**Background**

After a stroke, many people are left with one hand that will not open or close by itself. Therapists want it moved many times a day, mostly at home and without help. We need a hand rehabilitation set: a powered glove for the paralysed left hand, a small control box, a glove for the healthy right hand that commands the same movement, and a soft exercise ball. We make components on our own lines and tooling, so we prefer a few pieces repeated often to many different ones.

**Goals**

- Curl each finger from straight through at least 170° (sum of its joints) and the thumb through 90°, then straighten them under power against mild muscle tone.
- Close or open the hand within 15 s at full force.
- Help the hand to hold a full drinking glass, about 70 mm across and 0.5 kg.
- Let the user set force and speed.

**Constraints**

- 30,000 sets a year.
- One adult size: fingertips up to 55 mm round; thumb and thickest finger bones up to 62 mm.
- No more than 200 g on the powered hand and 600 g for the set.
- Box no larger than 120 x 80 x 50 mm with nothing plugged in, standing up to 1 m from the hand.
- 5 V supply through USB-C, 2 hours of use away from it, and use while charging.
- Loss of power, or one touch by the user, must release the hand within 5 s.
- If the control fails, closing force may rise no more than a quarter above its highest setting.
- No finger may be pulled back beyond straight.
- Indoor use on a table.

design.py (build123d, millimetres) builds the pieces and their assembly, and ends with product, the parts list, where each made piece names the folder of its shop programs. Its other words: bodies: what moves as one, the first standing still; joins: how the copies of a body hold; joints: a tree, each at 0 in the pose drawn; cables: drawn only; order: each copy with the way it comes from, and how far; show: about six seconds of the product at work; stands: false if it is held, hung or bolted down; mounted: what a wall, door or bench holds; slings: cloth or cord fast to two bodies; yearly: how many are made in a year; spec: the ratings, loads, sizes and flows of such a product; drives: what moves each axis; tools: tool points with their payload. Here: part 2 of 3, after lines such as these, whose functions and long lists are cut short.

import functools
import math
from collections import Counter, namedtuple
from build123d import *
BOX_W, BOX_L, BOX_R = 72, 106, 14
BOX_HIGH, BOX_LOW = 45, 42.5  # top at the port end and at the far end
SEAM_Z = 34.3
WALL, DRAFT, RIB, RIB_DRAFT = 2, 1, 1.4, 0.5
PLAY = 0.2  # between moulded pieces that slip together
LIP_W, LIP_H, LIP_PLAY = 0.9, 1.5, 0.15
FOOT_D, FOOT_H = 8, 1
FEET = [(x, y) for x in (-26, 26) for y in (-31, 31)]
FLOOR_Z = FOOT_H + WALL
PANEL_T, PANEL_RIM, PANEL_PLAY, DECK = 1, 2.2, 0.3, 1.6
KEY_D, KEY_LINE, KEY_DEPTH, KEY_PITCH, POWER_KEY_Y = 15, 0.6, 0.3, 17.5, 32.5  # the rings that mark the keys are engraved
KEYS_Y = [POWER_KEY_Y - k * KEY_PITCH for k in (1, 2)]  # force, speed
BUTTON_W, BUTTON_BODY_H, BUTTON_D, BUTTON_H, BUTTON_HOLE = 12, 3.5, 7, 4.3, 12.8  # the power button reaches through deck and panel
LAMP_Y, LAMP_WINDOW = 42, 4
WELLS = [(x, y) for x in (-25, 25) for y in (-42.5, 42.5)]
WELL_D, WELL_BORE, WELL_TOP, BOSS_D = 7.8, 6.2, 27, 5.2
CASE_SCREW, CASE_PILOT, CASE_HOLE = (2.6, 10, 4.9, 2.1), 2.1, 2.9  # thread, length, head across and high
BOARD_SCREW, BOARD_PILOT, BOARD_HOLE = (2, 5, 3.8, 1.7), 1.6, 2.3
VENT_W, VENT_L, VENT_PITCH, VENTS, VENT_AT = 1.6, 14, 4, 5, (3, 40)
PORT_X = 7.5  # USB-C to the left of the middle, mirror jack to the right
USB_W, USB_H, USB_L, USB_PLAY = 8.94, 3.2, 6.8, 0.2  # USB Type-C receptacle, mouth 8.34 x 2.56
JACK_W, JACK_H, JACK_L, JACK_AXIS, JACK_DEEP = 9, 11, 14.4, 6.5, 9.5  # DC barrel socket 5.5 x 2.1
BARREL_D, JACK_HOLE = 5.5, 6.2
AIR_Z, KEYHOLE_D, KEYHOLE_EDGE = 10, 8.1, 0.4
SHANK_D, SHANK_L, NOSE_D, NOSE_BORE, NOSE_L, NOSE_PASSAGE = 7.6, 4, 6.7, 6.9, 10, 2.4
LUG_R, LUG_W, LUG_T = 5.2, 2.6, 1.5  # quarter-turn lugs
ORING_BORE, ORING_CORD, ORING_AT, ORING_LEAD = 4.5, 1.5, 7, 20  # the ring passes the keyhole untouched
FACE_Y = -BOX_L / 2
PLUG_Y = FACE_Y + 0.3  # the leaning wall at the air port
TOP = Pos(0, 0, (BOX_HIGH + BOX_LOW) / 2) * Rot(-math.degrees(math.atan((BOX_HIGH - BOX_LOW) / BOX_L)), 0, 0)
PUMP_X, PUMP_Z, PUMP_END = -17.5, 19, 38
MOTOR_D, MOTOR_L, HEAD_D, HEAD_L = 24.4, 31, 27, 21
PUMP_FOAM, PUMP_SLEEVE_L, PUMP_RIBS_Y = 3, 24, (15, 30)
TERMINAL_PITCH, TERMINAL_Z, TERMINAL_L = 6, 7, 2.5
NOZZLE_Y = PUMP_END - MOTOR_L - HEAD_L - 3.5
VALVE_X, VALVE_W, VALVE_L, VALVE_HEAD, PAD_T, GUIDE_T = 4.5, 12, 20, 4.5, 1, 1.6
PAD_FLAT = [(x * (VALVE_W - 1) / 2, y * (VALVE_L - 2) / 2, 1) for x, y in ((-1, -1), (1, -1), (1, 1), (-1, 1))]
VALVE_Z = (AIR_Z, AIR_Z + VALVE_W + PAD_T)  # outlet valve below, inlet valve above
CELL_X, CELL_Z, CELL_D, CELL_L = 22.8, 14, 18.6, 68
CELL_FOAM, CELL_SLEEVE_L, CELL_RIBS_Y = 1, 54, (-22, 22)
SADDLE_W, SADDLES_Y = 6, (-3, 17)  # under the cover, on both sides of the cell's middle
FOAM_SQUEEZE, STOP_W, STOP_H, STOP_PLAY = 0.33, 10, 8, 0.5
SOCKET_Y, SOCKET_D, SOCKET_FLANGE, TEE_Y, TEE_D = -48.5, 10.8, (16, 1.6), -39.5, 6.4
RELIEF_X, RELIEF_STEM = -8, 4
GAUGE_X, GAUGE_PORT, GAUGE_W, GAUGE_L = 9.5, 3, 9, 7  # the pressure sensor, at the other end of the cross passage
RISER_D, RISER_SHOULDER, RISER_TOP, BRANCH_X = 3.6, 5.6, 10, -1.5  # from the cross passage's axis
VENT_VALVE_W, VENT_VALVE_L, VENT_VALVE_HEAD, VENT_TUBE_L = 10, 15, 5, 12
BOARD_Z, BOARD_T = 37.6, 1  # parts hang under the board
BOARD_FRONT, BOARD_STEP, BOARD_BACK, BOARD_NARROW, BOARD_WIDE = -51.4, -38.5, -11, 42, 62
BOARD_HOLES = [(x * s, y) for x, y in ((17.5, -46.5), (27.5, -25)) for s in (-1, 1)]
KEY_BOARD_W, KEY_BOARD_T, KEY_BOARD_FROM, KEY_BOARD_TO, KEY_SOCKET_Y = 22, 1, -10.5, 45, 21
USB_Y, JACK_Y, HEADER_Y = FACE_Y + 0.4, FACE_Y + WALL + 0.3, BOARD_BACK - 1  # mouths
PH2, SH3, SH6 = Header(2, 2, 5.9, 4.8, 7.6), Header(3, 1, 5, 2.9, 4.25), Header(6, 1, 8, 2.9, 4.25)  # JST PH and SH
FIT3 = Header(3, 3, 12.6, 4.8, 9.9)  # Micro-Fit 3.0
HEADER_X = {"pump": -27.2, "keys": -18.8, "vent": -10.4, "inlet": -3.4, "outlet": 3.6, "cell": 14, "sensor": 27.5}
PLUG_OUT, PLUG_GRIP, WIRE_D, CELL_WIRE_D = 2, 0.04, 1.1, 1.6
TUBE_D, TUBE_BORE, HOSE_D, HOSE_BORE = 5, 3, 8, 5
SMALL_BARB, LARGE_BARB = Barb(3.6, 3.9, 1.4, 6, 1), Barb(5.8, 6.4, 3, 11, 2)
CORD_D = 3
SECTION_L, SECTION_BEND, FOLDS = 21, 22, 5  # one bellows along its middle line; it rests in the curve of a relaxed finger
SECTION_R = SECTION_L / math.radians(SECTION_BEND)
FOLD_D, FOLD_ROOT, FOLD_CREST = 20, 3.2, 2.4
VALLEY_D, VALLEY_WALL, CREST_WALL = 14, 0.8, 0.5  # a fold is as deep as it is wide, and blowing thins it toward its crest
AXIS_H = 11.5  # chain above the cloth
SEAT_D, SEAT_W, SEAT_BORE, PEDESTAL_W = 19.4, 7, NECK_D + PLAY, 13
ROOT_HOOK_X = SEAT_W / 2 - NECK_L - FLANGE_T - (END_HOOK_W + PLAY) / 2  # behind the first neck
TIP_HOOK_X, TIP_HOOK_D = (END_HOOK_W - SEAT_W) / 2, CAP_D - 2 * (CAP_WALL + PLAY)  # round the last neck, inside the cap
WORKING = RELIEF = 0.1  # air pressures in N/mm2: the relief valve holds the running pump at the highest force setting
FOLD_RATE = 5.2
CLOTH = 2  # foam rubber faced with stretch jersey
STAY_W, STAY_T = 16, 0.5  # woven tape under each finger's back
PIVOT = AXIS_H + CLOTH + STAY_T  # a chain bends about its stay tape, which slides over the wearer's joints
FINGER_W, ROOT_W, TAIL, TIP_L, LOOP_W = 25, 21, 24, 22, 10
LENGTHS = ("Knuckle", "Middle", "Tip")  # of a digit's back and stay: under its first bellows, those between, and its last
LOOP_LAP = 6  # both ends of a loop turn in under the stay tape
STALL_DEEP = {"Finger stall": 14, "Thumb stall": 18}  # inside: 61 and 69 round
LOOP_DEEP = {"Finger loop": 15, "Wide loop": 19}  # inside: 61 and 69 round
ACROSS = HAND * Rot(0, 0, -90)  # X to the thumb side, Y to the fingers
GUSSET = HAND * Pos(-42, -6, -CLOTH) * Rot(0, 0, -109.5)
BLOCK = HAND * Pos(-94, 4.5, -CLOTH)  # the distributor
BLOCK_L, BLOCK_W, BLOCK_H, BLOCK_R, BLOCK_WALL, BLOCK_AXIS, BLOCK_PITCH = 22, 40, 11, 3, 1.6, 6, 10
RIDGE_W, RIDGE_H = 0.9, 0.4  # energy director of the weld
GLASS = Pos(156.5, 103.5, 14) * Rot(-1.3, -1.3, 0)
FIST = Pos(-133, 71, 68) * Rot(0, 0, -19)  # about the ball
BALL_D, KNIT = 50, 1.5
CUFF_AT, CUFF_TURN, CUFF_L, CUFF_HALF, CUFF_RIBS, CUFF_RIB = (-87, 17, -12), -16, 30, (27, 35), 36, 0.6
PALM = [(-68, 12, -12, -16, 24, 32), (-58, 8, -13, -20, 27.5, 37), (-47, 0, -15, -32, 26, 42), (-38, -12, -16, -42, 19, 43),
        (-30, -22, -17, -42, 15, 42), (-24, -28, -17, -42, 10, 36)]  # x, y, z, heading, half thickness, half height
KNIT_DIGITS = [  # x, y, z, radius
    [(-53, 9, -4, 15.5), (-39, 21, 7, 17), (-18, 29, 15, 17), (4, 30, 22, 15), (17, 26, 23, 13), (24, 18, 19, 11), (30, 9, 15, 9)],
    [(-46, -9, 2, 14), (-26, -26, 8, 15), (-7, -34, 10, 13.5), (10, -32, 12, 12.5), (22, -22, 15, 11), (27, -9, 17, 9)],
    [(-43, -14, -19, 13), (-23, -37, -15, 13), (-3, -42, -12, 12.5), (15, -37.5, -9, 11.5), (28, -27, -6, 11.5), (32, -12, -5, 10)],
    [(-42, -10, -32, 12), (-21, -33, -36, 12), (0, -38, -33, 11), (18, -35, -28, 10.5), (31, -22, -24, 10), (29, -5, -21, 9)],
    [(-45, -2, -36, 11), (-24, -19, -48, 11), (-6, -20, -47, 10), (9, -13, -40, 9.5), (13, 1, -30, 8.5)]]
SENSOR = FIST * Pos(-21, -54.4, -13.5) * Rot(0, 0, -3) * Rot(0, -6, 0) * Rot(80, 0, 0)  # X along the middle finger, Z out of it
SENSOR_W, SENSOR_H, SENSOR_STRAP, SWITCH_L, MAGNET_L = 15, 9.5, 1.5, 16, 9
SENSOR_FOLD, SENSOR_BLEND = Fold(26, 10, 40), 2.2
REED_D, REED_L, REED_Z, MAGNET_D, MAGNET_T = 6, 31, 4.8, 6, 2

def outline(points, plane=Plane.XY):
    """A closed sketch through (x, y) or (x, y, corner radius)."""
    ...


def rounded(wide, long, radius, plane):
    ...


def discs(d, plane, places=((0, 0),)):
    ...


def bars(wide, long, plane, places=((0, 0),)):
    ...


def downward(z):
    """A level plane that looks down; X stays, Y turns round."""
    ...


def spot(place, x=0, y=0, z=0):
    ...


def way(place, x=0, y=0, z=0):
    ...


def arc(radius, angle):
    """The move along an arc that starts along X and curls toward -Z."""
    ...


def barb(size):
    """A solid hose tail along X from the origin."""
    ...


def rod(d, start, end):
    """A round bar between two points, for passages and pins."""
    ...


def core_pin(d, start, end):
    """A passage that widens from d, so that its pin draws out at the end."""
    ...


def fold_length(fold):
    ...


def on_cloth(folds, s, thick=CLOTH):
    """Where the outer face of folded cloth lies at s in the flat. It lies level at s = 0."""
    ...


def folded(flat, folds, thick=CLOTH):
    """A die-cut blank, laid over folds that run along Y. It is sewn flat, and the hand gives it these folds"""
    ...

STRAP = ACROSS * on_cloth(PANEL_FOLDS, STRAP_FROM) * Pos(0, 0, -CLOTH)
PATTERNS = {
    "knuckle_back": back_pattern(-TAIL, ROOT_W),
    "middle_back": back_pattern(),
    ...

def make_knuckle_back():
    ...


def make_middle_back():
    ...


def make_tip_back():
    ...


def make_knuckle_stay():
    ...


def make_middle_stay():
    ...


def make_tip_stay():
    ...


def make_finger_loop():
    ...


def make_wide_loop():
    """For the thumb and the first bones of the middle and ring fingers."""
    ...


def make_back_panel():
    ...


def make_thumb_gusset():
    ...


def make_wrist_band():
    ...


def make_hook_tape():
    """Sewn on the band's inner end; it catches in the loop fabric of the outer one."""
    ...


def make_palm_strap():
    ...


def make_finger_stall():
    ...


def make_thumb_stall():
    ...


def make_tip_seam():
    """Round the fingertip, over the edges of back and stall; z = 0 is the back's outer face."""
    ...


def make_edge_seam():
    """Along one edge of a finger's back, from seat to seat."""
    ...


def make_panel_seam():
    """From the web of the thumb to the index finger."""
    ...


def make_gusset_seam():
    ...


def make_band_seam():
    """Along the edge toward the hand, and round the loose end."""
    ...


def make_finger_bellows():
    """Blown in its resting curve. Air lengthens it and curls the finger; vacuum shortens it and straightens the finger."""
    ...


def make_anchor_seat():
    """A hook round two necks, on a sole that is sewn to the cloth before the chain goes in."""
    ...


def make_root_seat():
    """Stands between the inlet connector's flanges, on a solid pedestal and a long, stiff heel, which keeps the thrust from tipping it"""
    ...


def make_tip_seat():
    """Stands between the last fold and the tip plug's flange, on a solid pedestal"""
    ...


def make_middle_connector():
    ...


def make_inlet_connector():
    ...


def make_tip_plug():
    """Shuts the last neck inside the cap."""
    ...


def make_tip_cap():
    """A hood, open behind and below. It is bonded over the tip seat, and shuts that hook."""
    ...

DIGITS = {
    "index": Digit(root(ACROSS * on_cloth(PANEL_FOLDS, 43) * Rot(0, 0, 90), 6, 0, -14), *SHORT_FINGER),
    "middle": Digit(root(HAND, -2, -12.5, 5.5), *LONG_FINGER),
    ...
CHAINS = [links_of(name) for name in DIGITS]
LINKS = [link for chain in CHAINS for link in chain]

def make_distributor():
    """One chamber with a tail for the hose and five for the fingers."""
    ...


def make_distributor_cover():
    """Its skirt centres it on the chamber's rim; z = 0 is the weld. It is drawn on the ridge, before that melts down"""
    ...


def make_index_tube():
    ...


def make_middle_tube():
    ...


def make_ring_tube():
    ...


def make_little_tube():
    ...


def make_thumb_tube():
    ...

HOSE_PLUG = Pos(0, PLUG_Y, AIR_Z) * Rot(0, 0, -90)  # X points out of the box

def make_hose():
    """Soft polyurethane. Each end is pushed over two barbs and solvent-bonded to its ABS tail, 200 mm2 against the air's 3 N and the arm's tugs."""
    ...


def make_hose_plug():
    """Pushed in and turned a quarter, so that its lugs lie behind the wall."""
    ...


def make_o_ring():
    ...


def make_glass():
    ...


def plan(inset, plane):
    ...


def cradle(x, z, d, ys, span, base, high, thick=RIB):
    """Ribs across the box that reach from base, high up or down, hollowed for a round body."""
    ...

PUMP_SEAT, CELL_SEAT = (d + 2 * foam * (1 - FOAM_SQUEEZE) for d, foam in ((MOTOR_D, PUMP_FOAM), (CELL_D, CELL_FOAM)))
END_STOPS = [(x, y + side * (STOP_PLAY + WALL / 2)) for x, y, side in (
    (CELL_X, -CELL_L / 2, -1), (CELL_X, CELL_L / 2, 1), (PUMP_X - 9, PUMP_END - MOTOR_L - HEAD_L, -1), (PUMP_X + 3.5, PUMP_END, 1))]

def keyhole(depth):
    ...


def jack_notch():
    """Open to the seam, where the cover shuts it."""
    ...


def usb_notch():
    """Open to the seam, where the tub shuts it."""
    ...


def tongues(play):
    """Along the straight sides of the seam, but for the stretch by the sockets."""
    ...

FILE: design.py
def make_tub():
    floor, side = Plane.XY.offset(FLOOR_Z), BOX_W / 2 - WALL + 0.5
    with BuildPart() as tub:
        extrude(plan(0, downward(SEAM_Z)), SEAM_Z - FOOT_H, taper=DRAFT)
        fillet(tub.edges().group_by(Axis.Z)[0], 1)
        extrude(tongues(0), LIP_H)
        with BuildPart(mode=Mode.SUBTRACT) as room:
            extrude(plan(WALL, downward(SEAM_Z)), SEAM_Z - FLOOR_Z, taper=DRAFT)
            fillet(room.edges().group_by(Axis.Z)[0], 0.6)
        # Screw wells
        extrude(discs(WELL_D + 0.6, floor, WELLS), WELL_TOP - FLOOR_Z, taper=DRAFT)
        extrude(discs(WELL_BORE, Plane.XY.offset(FOOT_H), WELLS), WELL_TOP - WALL - FOOT_H, taper=DRAFT, mode=Mode.SUBTRACT)
        extrude(discs(CASE_HOLE, Plane.XY.offset(WELL_TOP), WELLS), -WALL, mode=Mode.SUBTRACT)
        # Beds of pump, cell, valves and air socket
        add(cradle(PUMP_X, PUMP_Z, PUMP_SEAT, PUMP_RIBS_Y, (-side, -1.5), FLOOR_Z, PUMP_Z - FLOOR_Z - 2))
        add(cradle(CELL_X, CELL_Z, CELL_SEAT, CELL_RIBS_Y, (11.5, side), FLOOR_Z, CELL_Z - FLOOR_Z - 3))
        extrude(bars(STOP_W, WALL, floor, END_STOPS), STOP_H, taper=RIB_DRAFT)
        guides = [(VALVE_X + s * (VALVE_W + GUIDE_T + 2 * PLAY) / 2, NOZZLE_Y + VALVE_HEAD + VALVE_L / 2) for s in (-1, 1)]
        extrude(bars(GUIDE_T, VALVE_L - 4, floor, guides), VALVE_Z[1] - FLOOR_Z, taper=RIB_DRAFT)
        wide, thick = SOCKET_FLANGE
        add(cradle(0, AIR_Z, SOCKET_D + 2 * PLAY, [SOCKET_Y + thick + (RIB + PLAY) / 2], (-wide / 2, wide / 2), FLOOR_Z, AIR_Z - FLOOR_Z - 1))
        behind_wall = SOCKET_Y - (3 + PLAY) / 2
        extrude(bars(RIB, 3, floor, [(s * (wide - RIB) / 2, behind_wall) for s in (-1, 1)]), AIR_Z, taper=RIB_DRAFT)
        extrude(bars(RIB, 3, floor, [((SHANK_D + RIB) / 2 + PLAY, behind_wall)]), AIR_Z - LUG_W / 2 - FLOOR_Z, taper=RIB_DRAFT)  # ends the plug's quarter turn
        # Ports and air slots
        add(keyhole(2 * WALL), mode=Mode.SUBTRACT)
        add(jack_notch(), mode=Mode.SUBTRACT)
        with BuildSketch(floor):
            with Locations(VENT_AT), GridLocations(VENT_PITCH, 0, VENTS, 1):
                SlotOverall(VENT_L, VENT_W, rotation=90)
        extrude(amount=-WALL, mode=Mode.SUBTRACT)
    return tub.part


UNDER_DECK = TOP * Pos(0, 0, -PANEL_T - DECK)


def make_cover():
    with BuildPart() as cover:
        extrude(plan(0, Plane.XY.offset(SEAM_Z)), BOX_HIGH + 1 - SEAM_Z, taper=DRAFT)
        split(bisect_by=Plane(TOP), keep=Keep.BOTTOM)
        fillet(cover.faces().sort_by(Axis.Z)[-1].edges(), 1.2)
        extrude(plan(PANEL_RIM, Plane(TOP)), -PANEL_T, mode=Mode.SUBTRACT)
        with BuildPart(mode=Mode.SUBTRACT) as room:
            extrude(plan(WALL, Plane.XY.offset(SEAM_Z)), BOX_HIGH - SEAM_Z, taper=DRAFT)
            split(bisect_by=Plane(UNDER_DECK), keep=Keep.BOTTOM)
            fillet(room.faces().sort_by(Axis.Z)[-1].edges(), 0.6)
        extrude(tongues(LIP_PLAY), LIP_H + PLAY, mode=Mode.SUBTRACT)
        # The wall is thinner where the main board carries the USB socket out to its face
        extrude(bars(BOARD_NARROW + 0.6, WALL, Plane.XY.offset(SEAM_Z), [(0, BOARD_FRONT - 0.3 + WALL / 2)]), BOARD_Z + BOARD_T + 0.4 - SEAM_Z,
                taper=DRAFT, mode=Mode.SUBTRACT)
        with BuildPart():  # bosses, posts and ribs, up to the deck
            extrude(discs(BOSS_D, Plane.XY.offset(WELL_TOP), WELLS), BOX_HIGH - WELL_TOP, taper=-RIB_DRAFT)
            extrude(discs(BOSS_D - 0.6, Plane.XY.offset(BOARD_Z + BOARD_T), BOARD_HOLES), BOX_HIGH - BOARD_Z, taper=-DRAFT)
            add(cradle(PUMP_X, PUMP_Z, PUMP_SEAT, PUMP_RIBS_Y, (PUMP_X - 4, PUMP_X + 4), BOX_LOW, PUMP_Z + 10 - BOX_LOW))
            for ys, wide, thick in ((SADDLES_Y, SADDLE_W, RIB), ([sum(SADDLES_Y) / 2], RIB, SADDLES_Y[1] - SADDLES_Y[0])):  # two saddles and their spine
                add(cradle(CELL_X, CELL_Z, CELL_SEAT, ys, (CELL_X - wide / 2, CELL_X + wide / 2), BOX_LOW, CELL_Z + 6 - BOX_LOW, thick))
            split(bisect_by=Plane(UNDER_DECK).offset(DECK / 2), keep=Keep.BOTTOM)
        stops = [(s * (KEY_BOARD_W / 2 + 0.8), y) for s in (-1, 1) for y in (KEY_BOARD_FROM + 8, KEY_BOARD_TO - 8)]
        extrude(bars(1, 8, Plane(UNDER_DECK), stops), -1.5)  # locate the key board
        for x, y in WELLS:
            extrude(discs(CASE_PILOT, Plane((x, y, WELL_TOP))), BOX_LOW - WELL_TOP - 4, taper=RIB_DRAFT, mode=Mode.SUBTRACT)
        extrude(discs(BOARD_PILOT, Plane.XY.offset(BOARD_Z), BOARD_HOLES), BOX_HIGH - BOARD_Z, mode=Mode.SUBTRACT)
        extrude(discs(LAMP_WINDOW, Plane(UNDER_DECK), [(0, LAMP_Y)]), DECK, mode=Mode.SUBTRACT)
        extrude(bars(BUTTON_HOLE, BUTTON_HOLE, Plane(UNDER_DECK), [(0, POWER_KEY_Y)]), DECK, mode=Mode.SUBTRACT)
        add(usb_notch(), mode=Mode.SUBTRACT)
    return cover.part


def make_key_panel():
    """Smoked acrylic; a finger finds each touch key by its ring."""
    with BuildPart() as panel:
        extrude(plan(PANEL_RIM + PANEL_PLAY, Plane.XY), PANEL_T)
        with BuildSketch(Plane.XY.offset(PANEL_T)):
            with Locations(*[(0, y) for y in KEYS_Y]):
                Circle(KEY_D / 2)
                Circle(KEY_D / 2 - KEY_LINE, mode=Mode.SUBTRACT)
        extrude(amount=-KEY_DEPTH, mode=Mode.SUBTRACT)
        extrude(bars(BUTTON_HOLE, BUTTON_HOLE, Plane.XY, [(0, POWER_KEY_Y)]), PANEL_T, mode=Mode.SUBTRACT)
    return panel.part


def make_foot():
    with BuildPart() as foot:
        revolve(outline([(0, 0), (FOOT_D / 2, 0), (FOOT_D / 2 - 0.65, -FOOT_H), (0, -FOOT_H)], Plane.XZ))
    return foot.part


def tapping_screw(d, long, head, high):
    with BuildPart() as screw:
        revolve(outline([(0, -long), (0.1 * d, -long), (d / 2, 0.8 * d - long), (d / 2, 0), (head / 2, 0), (head / 2, high, 0.45 * high), (0, high)], Plane.XZ))
        for wide, slim in ((d, 0.25 * d), (0.25 * d, d)):
            extrude(bars(wide, slim, Plane.XY.offset(high)), -high / 2, mode=Mode.SUBTRACT)
    return screw.part


def make_case_screw():
    return tapping_screw(*CASE_SCREW)


def make_board_screw():
    return tapping_screw(*BOARD_SCREW)


# ---------------------------------------------------------------- air side of the box
SOCKET = Pos(0, 0, AIR_Z)
RISER, TAIL_ROOT = Pos(VALVE_X, TEE_Y, 0), Pos(TEE_D / 2 - 0.5, 0, 0)
SOCKET_TAIL = RISER * Rot(0, 0, 90) * TAIL_ROOT  # to the outlet valve
ELBOW_RISE = VALVE_Z[1] - AIR_Z
BRANCH = Pos(BRANCH_X, TEE_Y, 0) * Rot(-90, 0, 0)  # a second riser, lying down
ELBOWS = [SOCKET * RISER * Pos(0, 0, ELBOW_RISE) * Rot(0, 0, 90), SOCKET * BRANCH * Pos(0, 0, ELBOW_RISE) * Rot(0, 0, 180)]  # to inlet and vent valve
VENT_TUBE = ELBOWS[1] * TAIL_ROOT * Pos(0.6, 0, 0)
VENT_VALVE = Pos(spot(VENT_TUBE, VENT_TUBE_L + 0.1))


def socket_passages(past=0):
    """The plug's bore, the cross passage with the seats of relief valve and sensor, and the bores of tail, branch and riser."""
    nose_end, bore, seat = PLUG_Y + NOSE_L + 0.4, NOSE_BORE / 2, (RELIEF_STEM + PLAY) / 2
    lips, lead = bore + 0.55, 0.55 / math.tan(math.radians(ORING_LEAD))
    with BuildPart() as mouth:
        revolve(outline([(0, SOCKET_Y - past), (lips, SOCKET_Y - past), (lips, SOCKET_Y - 0.01), (bore, SOCKET_Y + lead), (bore, nose_end),
                         (1.3, nose_end), (1.2, TEE_Y), (0, TEE_Y)]), Axis.Y)
    with BuildPart() as cross:
        revolve(outline([(RELIEF_X - past, 0), (RELIEF_X - past, seat), (RELIEF_X + 4, seat), (RELIEF_X + 4, 1.7), (GAUGE_X, (GAUGE_PORT + 0.1) / 2),
                         (GAUGE_X, 0)], Plane((0, TEE_Y, 0))), Axis((0, TEE_Y, 0), (1, 0, 0)))
    return [mouth.part, cross.part, SOCKET_TAIL * rod(SMALL_BARB.bore, (0.5 - TEE_D / 2, 0, 0), (SMALL_BARB.long + past, 0, 0)),
            BRANCH * core_pin(SMALL_BARB.bore, (0, 0, 0), (0, 0, RISER_TOP + past)), RISER * core_pin(SMALL_BARB.bore, (0, 0, 0), (0, 0, RISER_TOP))]


def make_air_socket():
    """Takes the hose plug and tees it to the three solenoid valves, the relief valve and the pressure sensor; z = 0 is the port's axis."""
    wide, thick = SOCKET_FLANGE
    with BuildPart() as socket:
        extrude(bars(wide, thick, Plane.XY, [(0, SOCKET_Y + thick / 2)]), AIR_Z - FLOOR_Z, both=True, taper=RIB_DRAFT)
        revolve(outline([(0, SOCKET_Y + 0.3), (SOCKET_D / 2, SOCKET_Y + 0.3), (SOCKET_D / 2, TEE_Y - 2), (2.5, TEE_Y - 0.5), (0, TEE_Y - 0.5)]), Axis.Y)
        revolve(outline([(RELIEF_X, 0), (RELIEF_X + 0.1, TEE_D / 2), (GAUGE_X - 0.1, TEE_D / 2), (GAUGE_X, TEE_D / 2 - 0.5), (GAUGE_X, 0)], Plane((0, TEE_Y, 0))),
                Axis((0, TEE_Y, 0), (1, 0, 0)))
        with Locations(SOCKET_TAIL):
            add(barb(SMALL_BARB))
        for riser in (RISER, BRANCH):
            extrude(discs(TEE_D - 1, Plane(riser)), RISER_SHOULDER, taper=DRAFT)
            extrude(discs(RISER_D, Plane(riser).offset(RISER_SHOULDER)), RISER_TOP - RISER_SHOULDER, taper=RIB_DRAFT)
        for passage in socket_passages():
            add(passage, mode=Mode.SUBTRACT)
    return socket.part


def elbow_passages(past):
    """The seat for the riser with the way up from it, and the tail's bore."""
    foot, seat, radius = RISER_SHOULDER - ELBOW_RISE, RISER_TOP + 0.3 - ELBOW_RISE, (RISER_D + PLAY) / 2
    with BuildPart() as upright:
        revolve(outline([(0, foot - past), (radius + 0.3, foot - past), (radius + 0.3, foot), (radius, foot + 0.3), (radius - 0.04, seat), (1.4, seat),
                         (1.35, 1.3), (0, 1.3)], Plane.XZ))
    return [upright.part, core_pin(SMALL_BARB.bore, (0, 0, 0), spot(TAIL_ROOT, SMALL_BARB.long + past))]


def make_socket_elbow():
    """Bonded on a riser, so that a straight tube reaches its valve; z = 0 is the tail's axis."""
    foot = RISER_SHOULDER - ELBOW_RISE
    with BuildPart() as elbow:
        revolve(outline([(0, foot), (TEE_D / 2, foot), (TEE_D / 2, 2.6, 0.5), (0, 2.6)], Plane.XZ))
        with Locations(TAIL_ROOT):
            add(barb(SMALL_BARB))
        for passage in elbow_passages(1):
            add(passage, mode=Mode.SUBTRACT)
    return elbow.part


def make_relief_valve():
    with BuildPart() as valve:
        revolve(outline([(3.6, 0.8), (3.6, 1.7), (3.2, RELIEF_STEM / 2), (0.1, RELIEF_STEM / 2), (0.1, 3), (-1, 4), (-10, 4), (-10, 3), (-12, 3),
                         (-12, 0.8), (-8, 0.8), (-8, 0), (-3, 0), (-3, 0.8)]), Axis.X)
    return valve.part


GAUGE = SOCKET * Pos(GAUGE_X, TEE_Y, 0)


def make_pressure_sensor():
    """A cased sensor on its lead; its port points along -X."""
    port = GAUGE_PORT / 2
    with BuildPart() as sensor:
        extrude(rounded(GAUGE_W, GAUGE_W, 1, Plane.YZ), GAUGE_L)
        revolve(outline([(0, 0), (0, port), (-3.1, port), (-3.5, port - 0.3), (-3.5, 0)]), Axis.X)
        add(rod(SMALL_BARB.bore, (-3.5, 0, 0), (1.5, 0, 0)), mode=Mode.SUBTRACT)
    return sensor.part


def make_pump_motor():
    """Type 370 can; it lies along -Y from its brush end."""
    with BuildPart() as motor:
        revolve(outline([(0, 1.5), (3.2, 1.5), (3.2, 0), (MOTOR_D / 2, 0, 0.8), (MOTOR_D / 2, -MOTOR_L), (0, -MOTOR_L)]), Axis.Y)
        extrude(bars(1.6, 0.5, Plane.XZ, [(s * TERMINAL_PITCH / 2, TERMINAL_Z) for s in (-1, 1)]), -TERMINAL_L)
    return motor.part


PUMP_NIPPLES = [Pos(PUMP_X + 3, NOZZLE_Y, z) for z in VALVE_Z]  # outlet below, inlet above
PUMP = Pos(PUMP_X, PUMP_END, PUMP_Z)


def make_pump_head():
    """Crank housing, block of three diaphragm cups, valve plate and lid with two nipples."""
    top, face, radius = -MOTOR_L, -MOTOR_L - HEAD_L, HEAD_D / 2
    joints = [p for y in (top - 9, top - 15, top - 18) for p in ((radius, y + 0.3), (radius - 0.3, y), (radius, y - 0.3))]
    with BuildPart() as head:
        revolve(outline([(0, top), (radius - 1, top), (radius, top - 1), *joints, (radius, face, 0.8), (0, face)]), Axis.Y)
        with BuildSketch(Plane.XZ.offset(-face)):
            with PolarLocations(radius - 2.6, 3, 90):
                Circle(1.8)
        extrude(amount=1.2)  # heads of the tie screws
        for nipple in (PUMP.inverse() * n for n in PUMP_NIPPLES):
            add(nipple * rod(6.4, (-3, 4, 0), (-3, -3, 0)))
            with Locations(nipple):
                add(barb(SMALL_BARB))
            for passage in (rod(SMALL_BARB.bore, (-3, 0, 0), (SMALL_BARB.long, 0, 0)), rod(2.4, (-3, -1, 0), (-3, 6, 0))):
                add(nipple * passage, mode=Mode.SUBTRACT)
    return head.part


VALVE_COMMON, VALVE_FRONT = Pos(-VALVE_HEAD, 0, 0) * Rot(0, 0, 180), Pos(0, -VALVE_HEAD, 0) * Rot(0, 0, -90)
VALVES = [Pos(VALVE_X, NOZZLE_Y, z) for z in VALVE_Z]


def make_valve():
    """Common port at the side, glove port in front, room port behind the coil."""
    back = VALVE_HEAD + VALVE_L
    with BuildPart() as valve:
        Box(2 * VALVE_HEAD, 2 * VALVE_HEAD, 2 * VALVE_HEAD)
        with Locations((0, VALVE_HEAD + VALVE_L / 2, 0)):
            Box(VALVE_W, VALVE_L, VALVE_W)
            Box(VALVE_W, VALVE_L - 2.4, VALVE_W - 2, mode=Mode.SUBTRACT)  # the frame's window
        add(rod(VALVE_W - 2.4, (0, VALVE_HEAD, 0), (0, back, 0)))  # coil
        add(rod(3, (0, back, 0), (0, back + 5, 0)))
        for port in (VALVE_COMMON, VALVE_FRONT):
            with Locations(port):
                add(barb(SMALL_BARB))
        for passage in (rod(SMALL_BARB.bore, (0, 0, 0), spot(VALVE_COMMON, SMALL_BARB.long)),
                        rod(SMALL_BARB.bore + 0.2, (0, 2, 0), spot(VALVE_FRONT, SMALL_BARB.long)),
                        rod(SMALL_BARB.bore, (0, 3, 0), (0, back + 5, 0))):
            add(passage, mode=Mode.SUBTRACT)
    return valve.part


def make_vent_valve():
    """Glove port in front, room port behind the coil; it lies along -X, and is drawn shut, as it is while the box is on."""
    coil, back = VENT_VALVE_L - VENT_VALVE_HEAD, -VENT_VALVE_L
    with BuildPart() as valve:
        Box(VENT_VALVE_L, VENT_VALVE_W, VALVE_W, align=(Align.MAX, Align.CENTER, Align.CENTER))
        with Locations((back + coil / 2, 0, 0)):
            Box(coil - 2, VENT_VALVE_W, VALVE_W - 2, mode=Mode.SUBTRACT)  # the frame's window
        add(rod(VENT_VALVE_W - 1, (-VENT_VALVE_HEAD, 0, 0), (back, 0, 0)))  # coil
        add(barb(SMALL_BARB))
        for start, end in ((-3, SMALL_BARB.long), (-4, back)):
            add(rod(SMALL_BARB.bore, (start, 0, 0), (end, 0, 0)), mode=Mode.SUBTRACT)
    return valve.part


def straight_tube(long):
    with BuildPart() as line:
        revolve(outline([(0, TUBE_BORE / 2), (long, TUBE_BORE / 2), (long, TUBE_D / 2), (0, TUBE_D / 2)]), Axis.X)
    return line.part


def make_pump_tube():
    return straight_tube(VALVE_X - VALVE_HEAD - PUMP_NIPPLES[0].position.X - 0.4)


def make_valve_tube():
    return straight_tube(NOZZLE_Y - VALVE_HEAD - SOCKET_TAIL.position.Y - 0.7)


def make_vent_tube():
    return straight_tube(VENT_TUBE_L)


def make_valve_pad():
    with BuildPart() as pad:
        extrude(outline(PAD_FLAT), PAD_T)
    return pad.part


def make_pump_sleeve():
    return folded(*PATTERNS["pump_sleeve"])


def make_cell_sleeve():
    return folded(*PATTERNS["cell_sleeve"])


def sleeve_on(x, y, z, name):
    """A sleeve's place round a body along Y, with its gap to the side."""
    _, (fold,), thick = PATTERNS[name]
    return Pos(x, y, z) * Rot(0, 65, 0) * Pos(-fold.start, 0, fold.radius + thick / 2)


def make_cell():
    with BuildPart() as cell:
        Cylinder(CELL_D / 2, CELL_L, rotation=(90, 0, 0))
        fillet(cell.edges().filter_by(GeomType.CIRCLE), 1)
    return cell.part


# ---------------------------------------------------------------- boards and plugs
MAIN_BOARD = Pos(0, 0, BOARD_Z + BOARD_T) * Rot(0, 180, 0)
KEY_BOARD = UNDER_DECK * Rot(0, 180, 0)
BOARD_SIDE = [(BOARD_NARROW / 2, BOARD_FRONT, 2), (BOARD_NARROW / 2, BOARD_STEP, 1), (BOARD_WIDE / 2, BOARD_STEP, 2), (BOARD_WIDE / 2, BOARD_BACK, 1)]
BOARD_OUTLINE = BOARD_SIDE + [(-x, y, r) for x, y, r in BOARD_SIDE[::-1]]
KEY_BOARD_OUTLINE = [(s * KEY_BOARD_W / 2, y, 2) for s, y in ((1, KEY_BOARD_FROM), (1, KEY_BOARD_TO), (-1, KEY_BOARD_TO), (-1, KEY_BOARD_FROM))]


def make_main_board():
    with BuildPart() as board:
        extrude(outline(BOARD_OUTLINE), BOARD_T)
        extrude(discs(BOARD_HOLE, Plane.XY, BOARD_HOLES), BOARD_T, mode=Mode.SUBTRACT)
    return board.part


def make_key_board():
    with BuildPart() as board:
        extrude(outline(KEY_BOARD_OUTLINE), KEY_BOARD_T)
    return board.part


def make_power_button():
    """Stands on the key board's upper side."""
    with BuildPart() as button:
        extrude(bars(BUTTON_W, BUTTON_W, Plane.XY), BUTTON_BODY_H)
        extrude(discs(BUTTON_D, Plane.XY), BUTTON_H)
    return button.part


# Sockets stand on z = 0 with the mouth at the origin, facing -Y
def make_usb_socket():
    mouth = Plane((0, 0, USB_H / 2), x_dir=(1, 0, 0), z_dir=(0, 1, 0))
    with BuildPart() as socket:
        extrude(rounded(USB_W, USB_H, 1.4, mouth), USB_L)
        extrude(rounded(8.34, 2.56, 1.2, mouth), USB_L - 0.6, mode=Mode.SUBTRACT)
        extrude(bars(6.69, 0.7, mouth.offset(1.5)), USB_L - 1.6)  # tongue
    return socket.part


def make_mirror_jack():
    with BuildPart() as jack:
        Box(JACK_W, 3.5, JACK_H, align=(Align.CENTER, Align.MIN, Align.MIN))
        Box(JACK_W, JACK_L, JACK_AXIS, align=(Align.CENTER, Align.MIN, Align.MIN))
        add(rod(JACK_W - 1, (0, 1, JACK_AXIS), (0, JACK_L, JACK_AXIS)))
        add(rod(BARREL_D - PLUG_GRIP, (0, 0, JACK_AXIS), (0, JACK_DEEP, JACK_AXIS)), mode=Mode.SUBTRACT)
        add(rod(2, (0, 1, JACK_AXIS), (0, JACK_DEEP, JACK_AXIS)))
    return jack.part


def plug_shape(size, out=0, grip=0):
    """A plug's body with its key, in the socket's mouth."""
    with BuildPart() as body:
        with BuildSketch(Plane.XZ.offset(out)):
            with Locations((0, size.high / 2)):
                Rectangle(size.wide - 1.2 + grip, size.high - 1.2 + grip)
            with Locations((0, size.high - 0.5)):
                Rectangle(size.pitch, 1)
        extrude(amount=-0.65 * size.long - out)
    return body.part


def header(size):
    with BuildPart() as socket:
        Box(size.wide, size.long, size.high, align=(Align.CENTER, Align.MIN, Align.MIN))
        add(plug_shape(size), mode=Mode.SUBTRACT)
    return socket.part


def make_motor_socket():
    return header(PH2)


def make_cell_socket():
    return header(FIT3)


def make_sensor_socket():
    return header(SH3)


def make_key_socket():
    return header(SH6)


def make_motor_plug():
    return plug_shape(PH2, PLUG_OUT, PLUG_GRIP)


def make_cell_plug():
    return plug_shape(FIT3, PLUG_OUT, PLUG_GRIP)


def make_sensor_plug():
    return plug_shape(SH3, PLUG_OUT, PLUG_GRIP)


def make_key_plug():
    return plug_shape(SH6, PLUG_OUT, PLUG_GRIP)


def under_board(x, y, turn=0):
    return MAIN_BOARD * Pos(-x, y, BOARD_T) * Rot(0, 0, turn)


HEADERS = {name: under_board(x, HEADER_Y, 180) for name, x in HEADER_X.items()}
KEY_HEADER = KEY_BOARD * Pos(0, KEY_SOCKET_Y, KEY_BOARD_T)
MIRROR_PLUG, MIRROR_PLUG_L = Pos(PORT_X, FACE_Y, BOARD_Z - JACK_AXIS) * Rot(0, 0, -90), 30
BOOT_RIBS, BOOT_PITCH = 7, 2


def make_mirror_plug():
    barrel = JACK_Y - FACE_Y + JACK_DEEP - 0.2
    head = MIRROR_PLUG_L - BOOT_RIBS * BOOT_PITCH
    boot = [p for k in range(BOOT_RIBS) for x, r in [(head + BOOT_PITCH * k, 3.7 - 0.2 * k)]
            for p in ((x, r - 0.8), (x + 0.8, r - 0.8), (x + 0.8, r), (x + BOOT_PITCH, r - 0.12))]
    with BuildPart() as plug:
        revolve(outline([(-barrel, 1), (-barrel, BARREL_D / 2 - 0.3), (0.3 - barrel, BARREL_D / 2), (0, BARREL_D / 2), (0, 4.8, 0.8), (6, 4.8),
                         (8.5, 4.3, 6), (12, 4.6, 6), (head, 4, 0.6),
                         *boot, (MIRROR_PLUG_L, 0), (-1, 0), (-1, 1)]), Axis.X)
        for plane in (Plane.XY, Plane.XZ):  # ribs along the boot
            extrude(outline([(head - 0.5, -3.65), (MIRROR_PLUG_L - 1, -2.3), (MIRROR_PLUG_L - 1, 2.3), (head - 0.5, 3.65)], plane), 0.5, both=True)
    return plug.part


# ---------------------------------------------------------------- mirror glove
def knit_digit(rows, inset):
    """A knitted finger through its rows, with a round end."""
    line = Edge.make_spline([Vector(*row[:3]) for row in rows], parameters=list(range(len(rows))))
    sections = []
    for k in range(2 * len(rows) - 1):
        radius = (rows[k // 2][3] + rows[(k + 1) // 2][3]) / 2 - inset
        at, ahead = line @ (k / (2 * len(rows) - 2)), line % (k / (2 * len(rows) - 2))
        sections.append((at, ahead, radius))
    sections += [(at + ahead * radius * math.sin(t), ahead, radius * math.cos(t)) for t in map(math.radians, (30, 55, 78))]
    with BuildPart() as digit:
        loft([discs(2 * r, Plane(p, x_dir=Vector(0, 0, 1).cross(n).cross(n), z_dir=n)) for p, n, r in sections])
    return digit.part


def upright(x, y, z, heading):
    return Plane(Pos(x, y, z) * Rot(0, 0, heading) * Plane.YZ.location)


def knit_palm(inset):
    with BuildPart() as palm:
        for k, (x, y, z, heading, thick, high) in enumerate(PALM):
            with BuildSketch(upright(x, y, z, heading).offset(-inset if k in (0, len(PALM) - 1) else 0)):
                Ellipse(thick - inset, high - inset)
        loft()
    return palm.part


def make_mirror_glove():
    with BuildPart() as glove:
        for inset, mode in ((0, Mode.ADD), (KNIT, Mode.SUBTRACT)):
            add(knit_palm(inset), mode=mode)
            for rows in KNIT_DIGITS:
                add(knit_digit(rows, inset), mode=mode)
        with BuildSketch(upright(*CUFF_AT, CUFF_TURN)):
            with BuildLine():
                turns = [(k * math.pi / CUFF_RIBS, CUFF_RIB * (k % 2)) for k in range(2 * CUFF_RIBS)]
                Spline(*[((CUFF_HALF[0] - dip) * math.cos(t), (CUFF_HALF[1] - dip) * math.sin(t)) for t, dip in turns], periodic=True)
            make_face()
            Ellipse(*(half - CUFF_RIB - 2 * KNIT for half in CUFF_HALF), mode=Mode.SUBTRACT)  # the cuff is doubled
        extrude(amount=CUFF_L)
    return glove.part


def make_ball():
    with BuildPart() as ball:
        Sphere(BALL_D / 2)
    return ball.part


def sensor_block(long):
    """A round-backed block on z = 0, along X from the origin."""
    with BuildPart() as block:
        extrude(outline([(-SENSOR_W / 2, 0), (SENSOR_W / 2, 0), (SENSOR_W / 2 - 1.5, SENSOR_H, 4.5), (1.5 - SENSOR_W / 2, SENSOR_H, 4.5)], Plane.YZ), long,
                taper=RIB_DRAFT)
        fillet(block.faces().sort_by(Axis.X)[-1].edges().sort_by(Axis.Z)[1:], SENSOR_BLEND)
    return block.part


POCKET_AXIS = Axis((0, 0, REED_Z), (1, 0, 0))


def make_switch_housing():
    """The cable is laid in through the slot in the sole, which the strap then shuts, and draws the reed switch back into its pocket."""
    seat, deep = (REED_D + PLAY) / 2, SWITCH_L - 2
    with BuildPart() as housing:
        add(sensor_block(SWITCH_L))
        revolve(outline([(0, 0), (0, seat + 0.13), (deep, seat), (deep, 2.35), (SWITCH_L, 2.3), (SWITCH_L, 0)], Plane((0, 0, REED_Z))), POCKET_AXIS,
                mode=Mode.SUBTRACT)
        slot = (CORD_D + PLAY) / 2
        extrude(outline([(0, -slot), (SWITCH_L, -slot - 0.15), (SWITCH_L, slot + 0.15), (0, slot)]), REED_Z, mode=Mode.SUBTRACT)
    return housing.part


def make_magnet_housing():
    seat, deep = (MAGNET_D + PLAY) / 2, MAGNET_L - 2
    with BuildPart() as housing:
        add(sensor_block(MAGNET_L))
        revolve(outline([(0, 0), (0, seat + 0.02), (MAGNET_T, seat), (MAGNET_T, 2.4), (deep, 2.3), (deep, 0)], Plane((0, 0, REED_Z))), POCKET_AXIS,
                mode=Mode.SUBTRACT)
    return housing.part


def make_sensor_strap():
    return folded(*PATTERNS["sensor_strap"])


def make_reed_switch():
    with BuildPart() as reed:
        revolve(outline([(-2.5, 0), (-2.5, 1.9), (2, 2.2), (2, REED_D / 2), (REED_L, REED_D / 2, 0.6), (REED_L, 0)]), Axis.X)
    return reed.part


def make_magnet():
    with BuildPart() as magnet:
        Cylinder(MAGNET_D / 2, MAGNET_T, align=(Align.CENTER, Align.CENTER, Align.MIN))
        chamfer(magnet.edges().filter_by(GeomType.CIRCLE), 0.15)
    return magnet.part


MAGNET_SEAT = SENSOR * on_cloth([SENSOR_FOLD], SENSOR_FOLD.start + fold_length(SENSOR_FOLD), SENSOR_STRAP)
MAGNET_BACK = MAGNET_SEAT * Pos(0, 0, REED_Z) * Rot(0, 90, 0)
SWITCH_HOUSING = SENSOR * Pos(SWITCH_L, 0, 0) * Rot(0, 0, 180)
REED = SENSOR * Pos(0, 0, REED_Z)


# ---------------------------------------------------------------- assembly
def under(place):
    """The cloth's outer face under a seat."""
    return place * Pos(0, 0, -AXIS_H)


def backs(length, depth=0):
    return [under(link.start) * Pos(0, 0, -depth) for link in LINKS if link.length == length]


def stalls(name):
    return [under(chain[-1].end) * Pos(0, 0, -CLOTH) * Rot(180, 0, 0) for chain in CHAINS if DIGITS[chain[0].digit].stall == name]


def loops(name):
    return [link.start * Rot(0, 0, 90) * Pos(FINGER_W / 2 - 2 * CLOTH - LOOP_LAP, 0, -PIVOT) for link in LINKS if link.loop == name]


def copies(make, places):
    piece = make()
    return [place * piece for place in places]


BAND, BAND_FOLDS = ACROSS * Pos(0, 0, -CLOTH), PATTERNS["wrist_band"][1]
HOOKS = BAND * on_cloth(BAND_FOLDS, BAND_FOLDS[-1].start + fold_length(BAND_FOLDS[-1]))
ROOTS, TIPS = [chain[0].start for chain in CHAINS], [chain[-1].end for chain in CHAINS]
SEATS = [link.start for chain in CHAINS for link in chain[1:]]

EDGES = [under(place) for link in LINKS if link.hemmed for place in (link.start, link.end * Rot(0, 0, 180))]
PADS = [*(valve * Pos(0, VALVE_HEAD + VALVE_L / 2, 0) for valve in VALVES), VENT_VALVE * Pos(2 - VENT_VALVE_L / 2, 0, 0) * Rot(0, 0, 90)]
MOTOR_HEADERS = [HEADERS[name] for name in ("pump", "outlet", "inlet", "vent")]
KEY_HEADERS = [HEADERS["keys"], KEY_HEADER]

if __name__ == "__main__":
    assembly = Compound(children=[
        Location() * make_tub(),  # Tub-1
        Location() * make_cover(),  # Cover-1
        TOP * Pos(0, 0, -PANEL_T) * make_key_panel(),  # Key panel-1
        *copies(make_foot, [Pos(x, y, FOOT_H) for x, y in FEET]),  # Foot
        *copies(make_case_screw, [Pos(x, y, WELL_TOP - WALL) * Rot(180, 0, 0) for x, y in WELLS]),  # Case screw
        *copies(make_board_screw, [Pos(x, y, BOARD_Z) * Rot(180, 0, 0) for x, y in BOARD_HOLES]),  # Board screw
        MAIN_BOARD * make_main_board(),  # Main board-1
        KEY_BOARD * make_key_board(),  # Key board-1
        UNDER_DECK * Pos(0, POWER_KEY_Y, 0) * make_power_button(),  # Power button-1
        under_board(-PORT_X, USB_Y) * make_usb_socket(),  # USB socket-1
        under_board(PORT_X, JACK_Y) * make_mirror_jack(),  # Mirror jack-1
        *copies(make_motor_socket, MOTOR_HEADERS),  # Motor socket
        *copies(make_motor_plug, MOTOR_HEADERS),  # Motor plug
        HEADERS["cell"] * make_cell_socket(),  # Cell socket-1
        HEADERS["cell"] * make_cell_plug(),  # Cell plug-1
        HEADERS["sensor"] * make_sensor_socket(),  # Sensor socket-1
        HEADERS["sensor"] * make_sensor_plug(),  # Sensor plug-1
        *copies(make_key_socket, KEY_HEADERS),  # Key socket
        *copies(make_key_plug, KEY_HEADERS),  # Key plug
        PUMP * make_pump_motor(),  # Pump motor-1
        PUMP * make_pump_head(),  # Pump head-1
        sleeve_on(PUMP_X, sum(PUMP_RIBS_Y) / 2, PUMP_Z, "pump_sleeve") * make_pump_sleeve(),  # Pump sleeve-1
        VALVES[0] * make_valve(),  # Outlet valve-1
        VALVES[1] * make_valve(),  # Inlet valve-1
        VENT_VALVE * make_vent_valve(),  # Vent valve-1
        *copies(make_valve_pad, [pad * Pos(0, 0, -VALVE_W / 2 - PAD_T) for pad in PADS]),  # Valve pad
        *copies(make_pump_tube, [nipple * Pos(0.2, 0, 0) for nipple in PUMP_NIPPLES]),  # Pump tube
        *copies(make_valve_tube, [tail * Pos(0.6, 0, 0) for tail in (SOCKET * SOCKET_TAIL, ELBOWS[0] * TAIL_ROOT)]),  # Valve tube
        VENT_TUBE * make_vent_tube(),  # Vent tube-1
        SOCKET * make_air_socket(),  # Air socket-1
        *copies(make_socket_elbow, ELBOWS),  # Socket elbow
        SOCKET * Pos(RELIEF_X - 0.1, TEE_Y, 0) * make_relief_valve(),  # Relief valve-1
        GAUGE * make_pressure_sensor(),  # Pressure sensor-1
        Pos(CELL_X, 0, CELL_Z) * make_cell(),  # Cell-1
        sleeve_on(CELL_X, 0, CELL_Z, "cell_sleeve") * make_cell_sleeve(),  # Cell sleeve-1
        HOSE_PLUG * make_hose_plug(),  # Hose plug-1
        HOSE_PLUG * Pos(-ORING_AT, 0, 0) * Rot(0, 90, 0) * make_o_ring(),  # O-ring-1
        Location() * make_hose(),  # Hose-1
        BAND * make_wrist_band(),  # Wrist band-1
        HOOKS * make_hook_tape(),  # Hook tape-1
        ACROSS * make_back_panel(),  # Back panel-1
        GUSSET * make_thumb_gusset(),  # Thumb gusset-1
        BAND * make_band_seam(),  # Band seam-1
        ACROSS * make_panel_seam(),  # Panel seam-1
        GUSSET * make_gusset_seam(),  # Gusset seam-1
        STRAP * make_palm_strap(),  # Palm strap-1
        *copies(make_knuckle_back, backs("Knuckle")),  # Knuckle back
        *copies(make_middle_back, backs("Middle")),  # Middle back
        *copies(make_tip_back, backs("Tip")),  # Tip back
        *copies(make_knuckle_stay, backs("Knuckle", CLOTH)),  # Knuckle stay
        *copies(make_middle_stay, backs("Middle", CLOTH)),  # Middle stay
        *copies(make_tip_stay, backs("Tip", CLOTH)),  # Tip stay
        *copies(make_finger_stall, stalls("Finger stall")),  # Finger stall
        *copies(make_thumb_stall, stalls("Thumb stall")),  # Thumb stall
        *copies(make_tip_seam, [under(tip) for tip in TIPS]),  # Tip seam
        *copies(make_edge_seam, EDGES),  # Edge seam
        *copies(make_finger_loop, loops("Finger loop")),  # Finger loop
        *copies(make_wide_loop, loops("Wide loop")),  # Wide loop
        *copies(make_finger_bellows, [link.start * Pos(SEAT_W / 2, 0, 0) for link in LINKS]),  # Finger bellows
        *copies(make_root_seat, [place * Pos(ROOT_HOOK_X, 0, 0) for place in ROOTS]),  # Root seat
        *copies(make_anchor_seat, SEATS),  # Anchor seat
        *copies(make_tip_seat, [place * Pos(TIP_HOOK_X, 0, 0) for place in TIPS]),  # Tip seat
        *copies(make_inlet_connector, ROOTS),  # Inlet connector
        *copies(make_middle_connector, SEATS),  # Middle connector
        *copies(make_tip_plug, TIPS),  # Tip plug
        *copies(make_tip_cap, TIPS),  # Tip cap
        BLOCK * make_distributor(),  # Distributor-1
        BLOCK * Pos(0, 0, BLOCK_H + RIDGE_H) * make_distributor_cover(),  # Distributor cover-1
        BLOCK * make_index_tube(),  # Index tube-1
        BLOCK * make_middle_tube(),  # Middle tube-1
        BLOCK * make_ring_tube(),  # Ring tube-1
        BLOCK * make_little_tube(),  # Little tube-1
        BLOCK * make_thumb_tube(),  # Thumb tube-1
        GLASS * make_glass(),  # Glass-1
        FIST * make_mirror_glove(),  # Mirror glove-1
        FIST * make_ball(),  # Ball-1
        SENSOR * make_sensor_strap(),  # Sensor strap-1
        SWITCH_HOUSING * make_switch_housing(),  # Switch housing-1
        REED * make_reed_switch(),  # Reed switch-1
        MAGNET_SEAT * make_magnet_housing(),  # Magnet housing-1
        MAGNET_BACK * make_magnet(),  # Magnet-1
        MIRROR_PLUG * make_mirror_plug(),  # Mirror plug-1
    ])


# ---------------------------------------------------------------- product
def made(name, material, finish, **more):
    return name, {"folder": name.lower().replace(" ", "_"), "material": material, "finish": finish, **more}


def bought(name, sold_as, material, finish, grams=None, **more):
    return name, {"bought": sold_as, "material": material, "finish": finish, **({"grams": grams} if grams else {}), **more}


def each(name, count):
    return [f"{name}-{k + 1}" for k in range(count)]


ORANGE, ORANGE_CLOTH = "#f5861a plastic", "#f7941e fabric"
BLACK, BLACK_CLOTH, BLACK_RUBBER = "#1c1c1e plastic", "#161616 fabric", "black rubber"
PUMP_UNIT = "diaphragm air pump 370, pressure and vacuum, 5 V 2.3 W, 3 l/min, +120 / -60 kPa"
FINGER_TUBES = [f"{digit.capitalize()} tube" for digit in DIGITS]
pieces = dict([
    made("Tub", "ABS", ORANGE),
    made("Cover", "ABS", ORANGE),
    made("Key panel", "acrylic", "#48484b plastic"),
    made("Main board", "FR4", "green"),
    made("Key board", "FR4", "green"),
    *(made(name, "ABS", "white plastic") for name in ("Air socket", "Socket elbow")),
    made("Hose plug", "ABS", BLACK),
    *(made(name, "foam", "dark grey foam") for name in ("Pump sleeve", "Cell sleeve", "Valve pad")),
    *(made(name, "fabric", BLACK_CLOTH) for name in ("Wrist band", "Hook tape", "Sensor strap")),
    *(made(name, "fabric", ORANGE_CLOTH) for name in ("Back panel", "Thumb gusset", "Palm strap", *(f"{length} back" for length in LENGTHS), *STALL_DEEP,
                                                      *LOOP_DEEP)),
    made("Finger bellows", "PVC", BLACK_RUBBER, flexible=True),
    *(made(name, "ABS", BLACK) for name in ("Root seat", "Anchor seat", "Tip seat", "Inlet connector", "Middle connector", "Tip plug", "Tip cap",
                                            "Distributor", "Distributor cover")),
    *(made(name, "ABS", "#303032 plastic") for name in ("Switch housing", "Magnet housing")),
    made("Ball", "foam", "#f9731c foam"),
    ("Foot", {"bought": f"FOOT {FOOT_D}x{FOOT_H}"}),
    ("Case screw", {"bought": "TAPPING {}x{}".format(*CASE_SCREW)}),
    ("Board screw", {"bought": "TAPPING {}x{}".format(*BOARD_SCREW)}),
    ("O-ring", {"bought": f"ORING {ORING_BORE}x{ORING_CORD}", "material": "rubber NBR"}),
    ("Magnet", {"bought": f"MAGNET {MAGNET_D}x{MAGNET_T}", "finish": "black paint"}),
    bought("USB socket", "USB-C receptacle, 6 pins, for boards, 5 V 3 A", "stainless steel 304", "dark grey steel", 0.6),
    bought("Power button", "tactile push switch 12 x 12 x 4.3, for boards, 12 V 50 mA", "PBT", "black plastic", 1),
    bought("Mirror jack", "right-angle jack PJ-102AH, 2 mm pin, 24 V 5 A", "PBT", "black plastic", 1.6),
    bought("Motor socket", "JST PH header, 2 poles, side entry, 2 A", "PA6", "white plastic", 0.2),
    bought("Motor plug", "JST PH plug, 2 poles, 2 A", "PA6", "white plastic", 0.2),
    bought("Cell socket", "Micro-Fit 3.0 header, 3 poles, side entry, 8.5 A", "PA6", "black plastic", 0.9),
    bought("Cell plug", "Micro-Fit 3.0 plug, 3 poles, 8.5 A", "PA6", "black plastic", 0.8),
    bought("Sensor socket", "JST SH header, 3 poles, side entry, 1 A", "PA6", "beige plastic", 0.1),
    bought("Sensor plug", "JST SH plug, 3 poles, 1 A", "PA6", "white plastic", 0.1),
    bought("Key socket", "JST SH header, 6 poles, side entry, 1 A", "PA6", "beige plastic", 0.2),
    bought("Key plug", "JST SH plug, 6 poles, 1 A", "PA6", "white plastic", 0.1),
    bought("Pump motor", PUMP_UNIT, "steel", "zinc steel", 47),
    bought("Pump head", PUMP_UNIT, "ABS", "white plastic", 15),
    bought("Outlet valve", "miniature 3-way solenoid air valve, 5 V 1.1 W, front port shut at rest", "steel", "zinc steel", 14),
    bought("Inlet valve", "miniature 3-way solenoid air valve, 5 V 1.1 W, front port open at rest", "steel", "zinc steel", 14),
    bought("Vent valve", "miniature 2-way solenoid air valve, 5 V 0.5 W, open at rest", "steel", "zinc steel", 7),
    bought("Relief valve", "miniature adjustable air relief valve, 4 mm stem, set to hold the running pump at 100 kPa, rises 5 kPa for 1 l/min", "ABS", "blue plastic", 1.5),
    bought("Pressure sensor", "air pressure sensor, -100 to +150 kPa, 1%, 2.7 to 5.5 V, ratiometric output, 3 mm port, on its lead", "ABS", "black plastic", 1),
    bought("Cell", "lithium-ion cell 18650, 3.7 V 3.4 Ah, 10 A, with protection board, NTC thermistor and leads", "lithium-ion", "#2a62b8 plastic", 50),
    *(bought(name, "silicone tube 5 x 3, cut to length", "silicone", "white rubber", tube=TUBE_D) for name in ("Pump tube", "Valve tube", "Vent tube")),
    *(bought(name, "silicone tube 5 x 3, cut to length", "silicone", BLACK_RUBBER, tube=TUBE_D) for name in FINGER_TUBES),
    bought("Hose", "soft polyurethane hose 8 x 5, 70 Shore A, 4 bar, cut to length", "TPU", BLACK_RUBBER, tube=HOSE_D),
    *(bought(f"{length} stay", f"woven polyester tape {STAY_W} x {STAY_T}, 1500 N, one uncut length for each digit", "fabric", ORANGE_CLOTH) for length in LENGTHS),
    *(bought(name, "polyester sewing thread, overlock stitch", "fabric", "#6b3410 fabric", 0.05) for name in ("Tip seam", "Edge seam")),
    *(bought(name, "polyester sewing thread, overlock stitch", "fabric", colour, 0.1)
      for name, colour in (("Panel seam", "#6b3410 fabric"), ("Gusset seam", "#6b3410 fabric"), ("Band seam", BLACK_CLOTH))),
    bought("Mirror glove", "seamless knitted glove, right hand, ribbed cuff", "fabric", BLACK_CLOTH, 22),
    bought("Reed switch", "reed switch in a 6 mm capsule, contact 10 mm from its tip, shuts at 3.5 mT and opens at 2.8 mT, 0.5 A, on its cable", "ABS",
           "#28282a plastic", 2),
    bought("Mirror plug", "DC barrel plug 5.5 x 2.1, moulded on its cable", "PVC", BLACK, 4),
    bought("Glass", "drinking glass 0.4 l", "glass", "clear", 140, prop=True),
])


def xyz(vector):
    return [round(v, 3) for v in vector]


def put(names, place=Location(), side=(0, 0, 1), travel=20):
    return {"put": [names] if isinstance(names, str) else names, "from": xyz(way(place, *side)), "travel": travel}


def threaded(name):
    return {"put": [name], "in_place": "threaded"}


tally = Counter()


def torque(joint, pressure):
    """N m at full flexion: the air on the folds' mean circle, less the spring of the folds as they lengthen and bend."""
    radius = (FOLD_D - CREST_WALL + VALLEY_D - VALLEY_WALL) / 4
    spring = FOLD_RATE / FOLDS * (PIVOT ** 2 + radius ** 2 / 2) * math.radians(joint.most - SECTION_BEND)
    return round((pressure * math.pi * radius ** 2 * PIVOT - spring) / 1000, 2)


def another(name):
    tally[name] += 1
    return f"{name}-{tally[name]}"


UP, DOWN, BACK, FRONT, RIGHT, LEFT = (0, 0, 1), (0, 0, -1), (0, 1, 0), (0, -1, 0), (1, 0, 0), (-1, 0, 0)
bodies, joints, drives, slings, joins, tools, flows = {"frame": ["Tub-1"]}, [], [], [], [], [], []
chain_groups, fitting = [], {}
for number, chain in enumerate(CHAINS, 1):
    digit, on, first, tip = chain[0].digit, "frame", chain[0].start, chain[-1].end
    seat, inlet, cap, seam = (f"{name}-{number}" for name in ("Root seat", "Inlet connector", "Tip cap", "Tip seam"))
    spigot_before, tape_before, cup = inlet, "Thumb gusset-1" if digit == "thumb" else "Back panel-1", another(DIGITS[digit].stall)
    line = f"{FINGER_TUBES[number - 1]}-1"
    joins += [[inlet, seat, "snap"], [line, inlet, "press"], [line, "Distributor-1", "press"]]
    bonding, tapes, cloths, seats, undersides, hems = [{"put": [inlet]}], [], [], [put(seat, first)], [], []
    for link in chain:
        joint, last = link.joint, link is chain[-1]
        name, section, cloth, tape = f"{digit} {joint.name}", another("Finger bellows"), another(f"{link.length} back"), another(f"{link.length} stay")
        seat_after, spigot_after = (another(kind) for kind in (("Tip seat", "Tip plug") if last else ("Anchor seat", "Middle connector")))
        body, edges = f"{name} link", [another("Edge seam") for _ in range(2) if link.hemmed]
        bodies[body] = [section, cloth, tape, *edges, seat_after, spigot_after, *([cap, cup, seam] if last else [])]
        middle = link.start * Pos(SEAT_W / 2, 0, 0) * arc(SECTION_R, SECTION_BEND / 2)
        joints.append({"name": name, "type": "hinge", "on": on, "moves": body, "at": xyz(spot(middle, z=-PIVOT)), "axis": xyz(way(middle, y=1)),
                       "range": [-SECTION_BEND, joint.most - SECTION_BEND], "flexes": section})
        drives.append({"joint": name, "by": [spigot_before, section], "rated": torque(joint, WORKING), "peak": torque(joint, RELIEF), "speed": joint.speed})
        slings += [[soft, on, body] for soft in (cloth, tape, *edges)]
        joins += [[section, spigot_before, "glue"], [section, spigot_after, "glue"], [spigot_after, seat_after, "snap"], [tape, tape_before, "sew"],
                  *([sewn, cloth, "sew"] for sewn in (seat, seat_after, tape, *edges))]
        bonding += [put(section, link.start, RIGHT, 12), put(spigot_after, link.end, RIGHT, 12)]
        tapes.append(put(tape, link.start, RIGHT, 2) if tapes else {"put": [tape]})
        cloths.append(put(cloth, link.start, travel=10))
        seats.append(put(seat_after, link.end))
        hems += map(threaded, edges)
        if link.loop:
            loop = another(link.loop)
            bodies[on].append(loop)
            joins += [[loop, tape, "sew"], [loop, tape_before, "sew"]]
            undersides.append(put(loop, link.start, DOWN, 6))
        on, seat, spigot_before, tape_before = body, seat_after, spigot_after, tape
    joins += [[cap, seat, "glue"], [cup, cloth, "sew"], [seam, cup, "sew"]]
    # A chain is bonded and leak-tested on the bench. Tape, back, loops and edges are sewn while nothing stiff is on them, then the seats
    # are tacked on through back and tape, beside the loops, and the stall is shut; the chain snaps in from the side, and the cap goes on last
    chain_groups += [{"group": f"{digit} chain", "steps": bonding}, {"group": f"{digit} stay", "steps": tapes}]
    fitting[digit] = [put(f"@{digit} stay", first, travel=10), *cloths, *undersides, *hems, *seats, put(cup, tip, DOWN, 6), threaded(seam),
                      put(f"@{digit} chain", first, FRONT), put(cap, tip, RIGHT, 16)]
    tools.append({"on": cup, "at": xyz(spot(under(tip), TIP_L - FINGER_W / 2, 0, -FINGER_W / 2)), "payload_kg": 0.1})  # a fifth of a full glass
    flows.append({"of": "air", "bar": 10 * RELIEF, "in": xyz(spot(BLOCK, z=BLOCK_AXIS)), "out": xyz(spot(tip, -2)), "bore": SMALL_BARB.bore})
for end in (spot(VENT_VALVE, -1), GAUGE.position):
    flows.append({"of": "air", "bar": 10 * RELIEF, "in": xyz(spot(BLOCK, z=BLOCK_AXIS)), "out": xyz(end), "bore": SMALL_BARB.bore})
for nipple in PUMP_NIPPLES:
    flows.append({"of": "air", "bar": 10 * RELIEF, "in": xyz(spot(nipple, 1)), "out": xyz(spot(BLOCK, z=BLOCK_AXIS)), "bore": SMALL_BARB.bore})

# The healthy finger carries the magnet away from the reed switch as it curls: at the contact 4.6 mT straight, 2.2 mT curled as drawn
SENSOR_HINGE = SENSOR * on_cloth([SENSOR_FOLD], SENSOR_FOLD.start + fold_length(SENSOR_FOLD) / 2, SENSOR_STRAP)
bodies["mirror finger link"] = ["Magnet housing-1", "Magnet-1"]
joints.append({"name": "mirror finger", "type": "hinge", "on": "frame", "moves": "mirror finger link", "at": xyz(spot(SENSOR_HINGE, z=-SENSOR_STRAP / 2)),
               "axis": xyz(way(SENSOR, y=1)), "range": [-SENSOR_FOLD.angle, 0], "flexes": "Sensor strap-1", "holds_by": "hand"})

SOCKETS = [*each("Motor socket", len(MOTOR_HEADERS)), "Cell socket-1", "Sensor socket-1", "Key socket-1"]
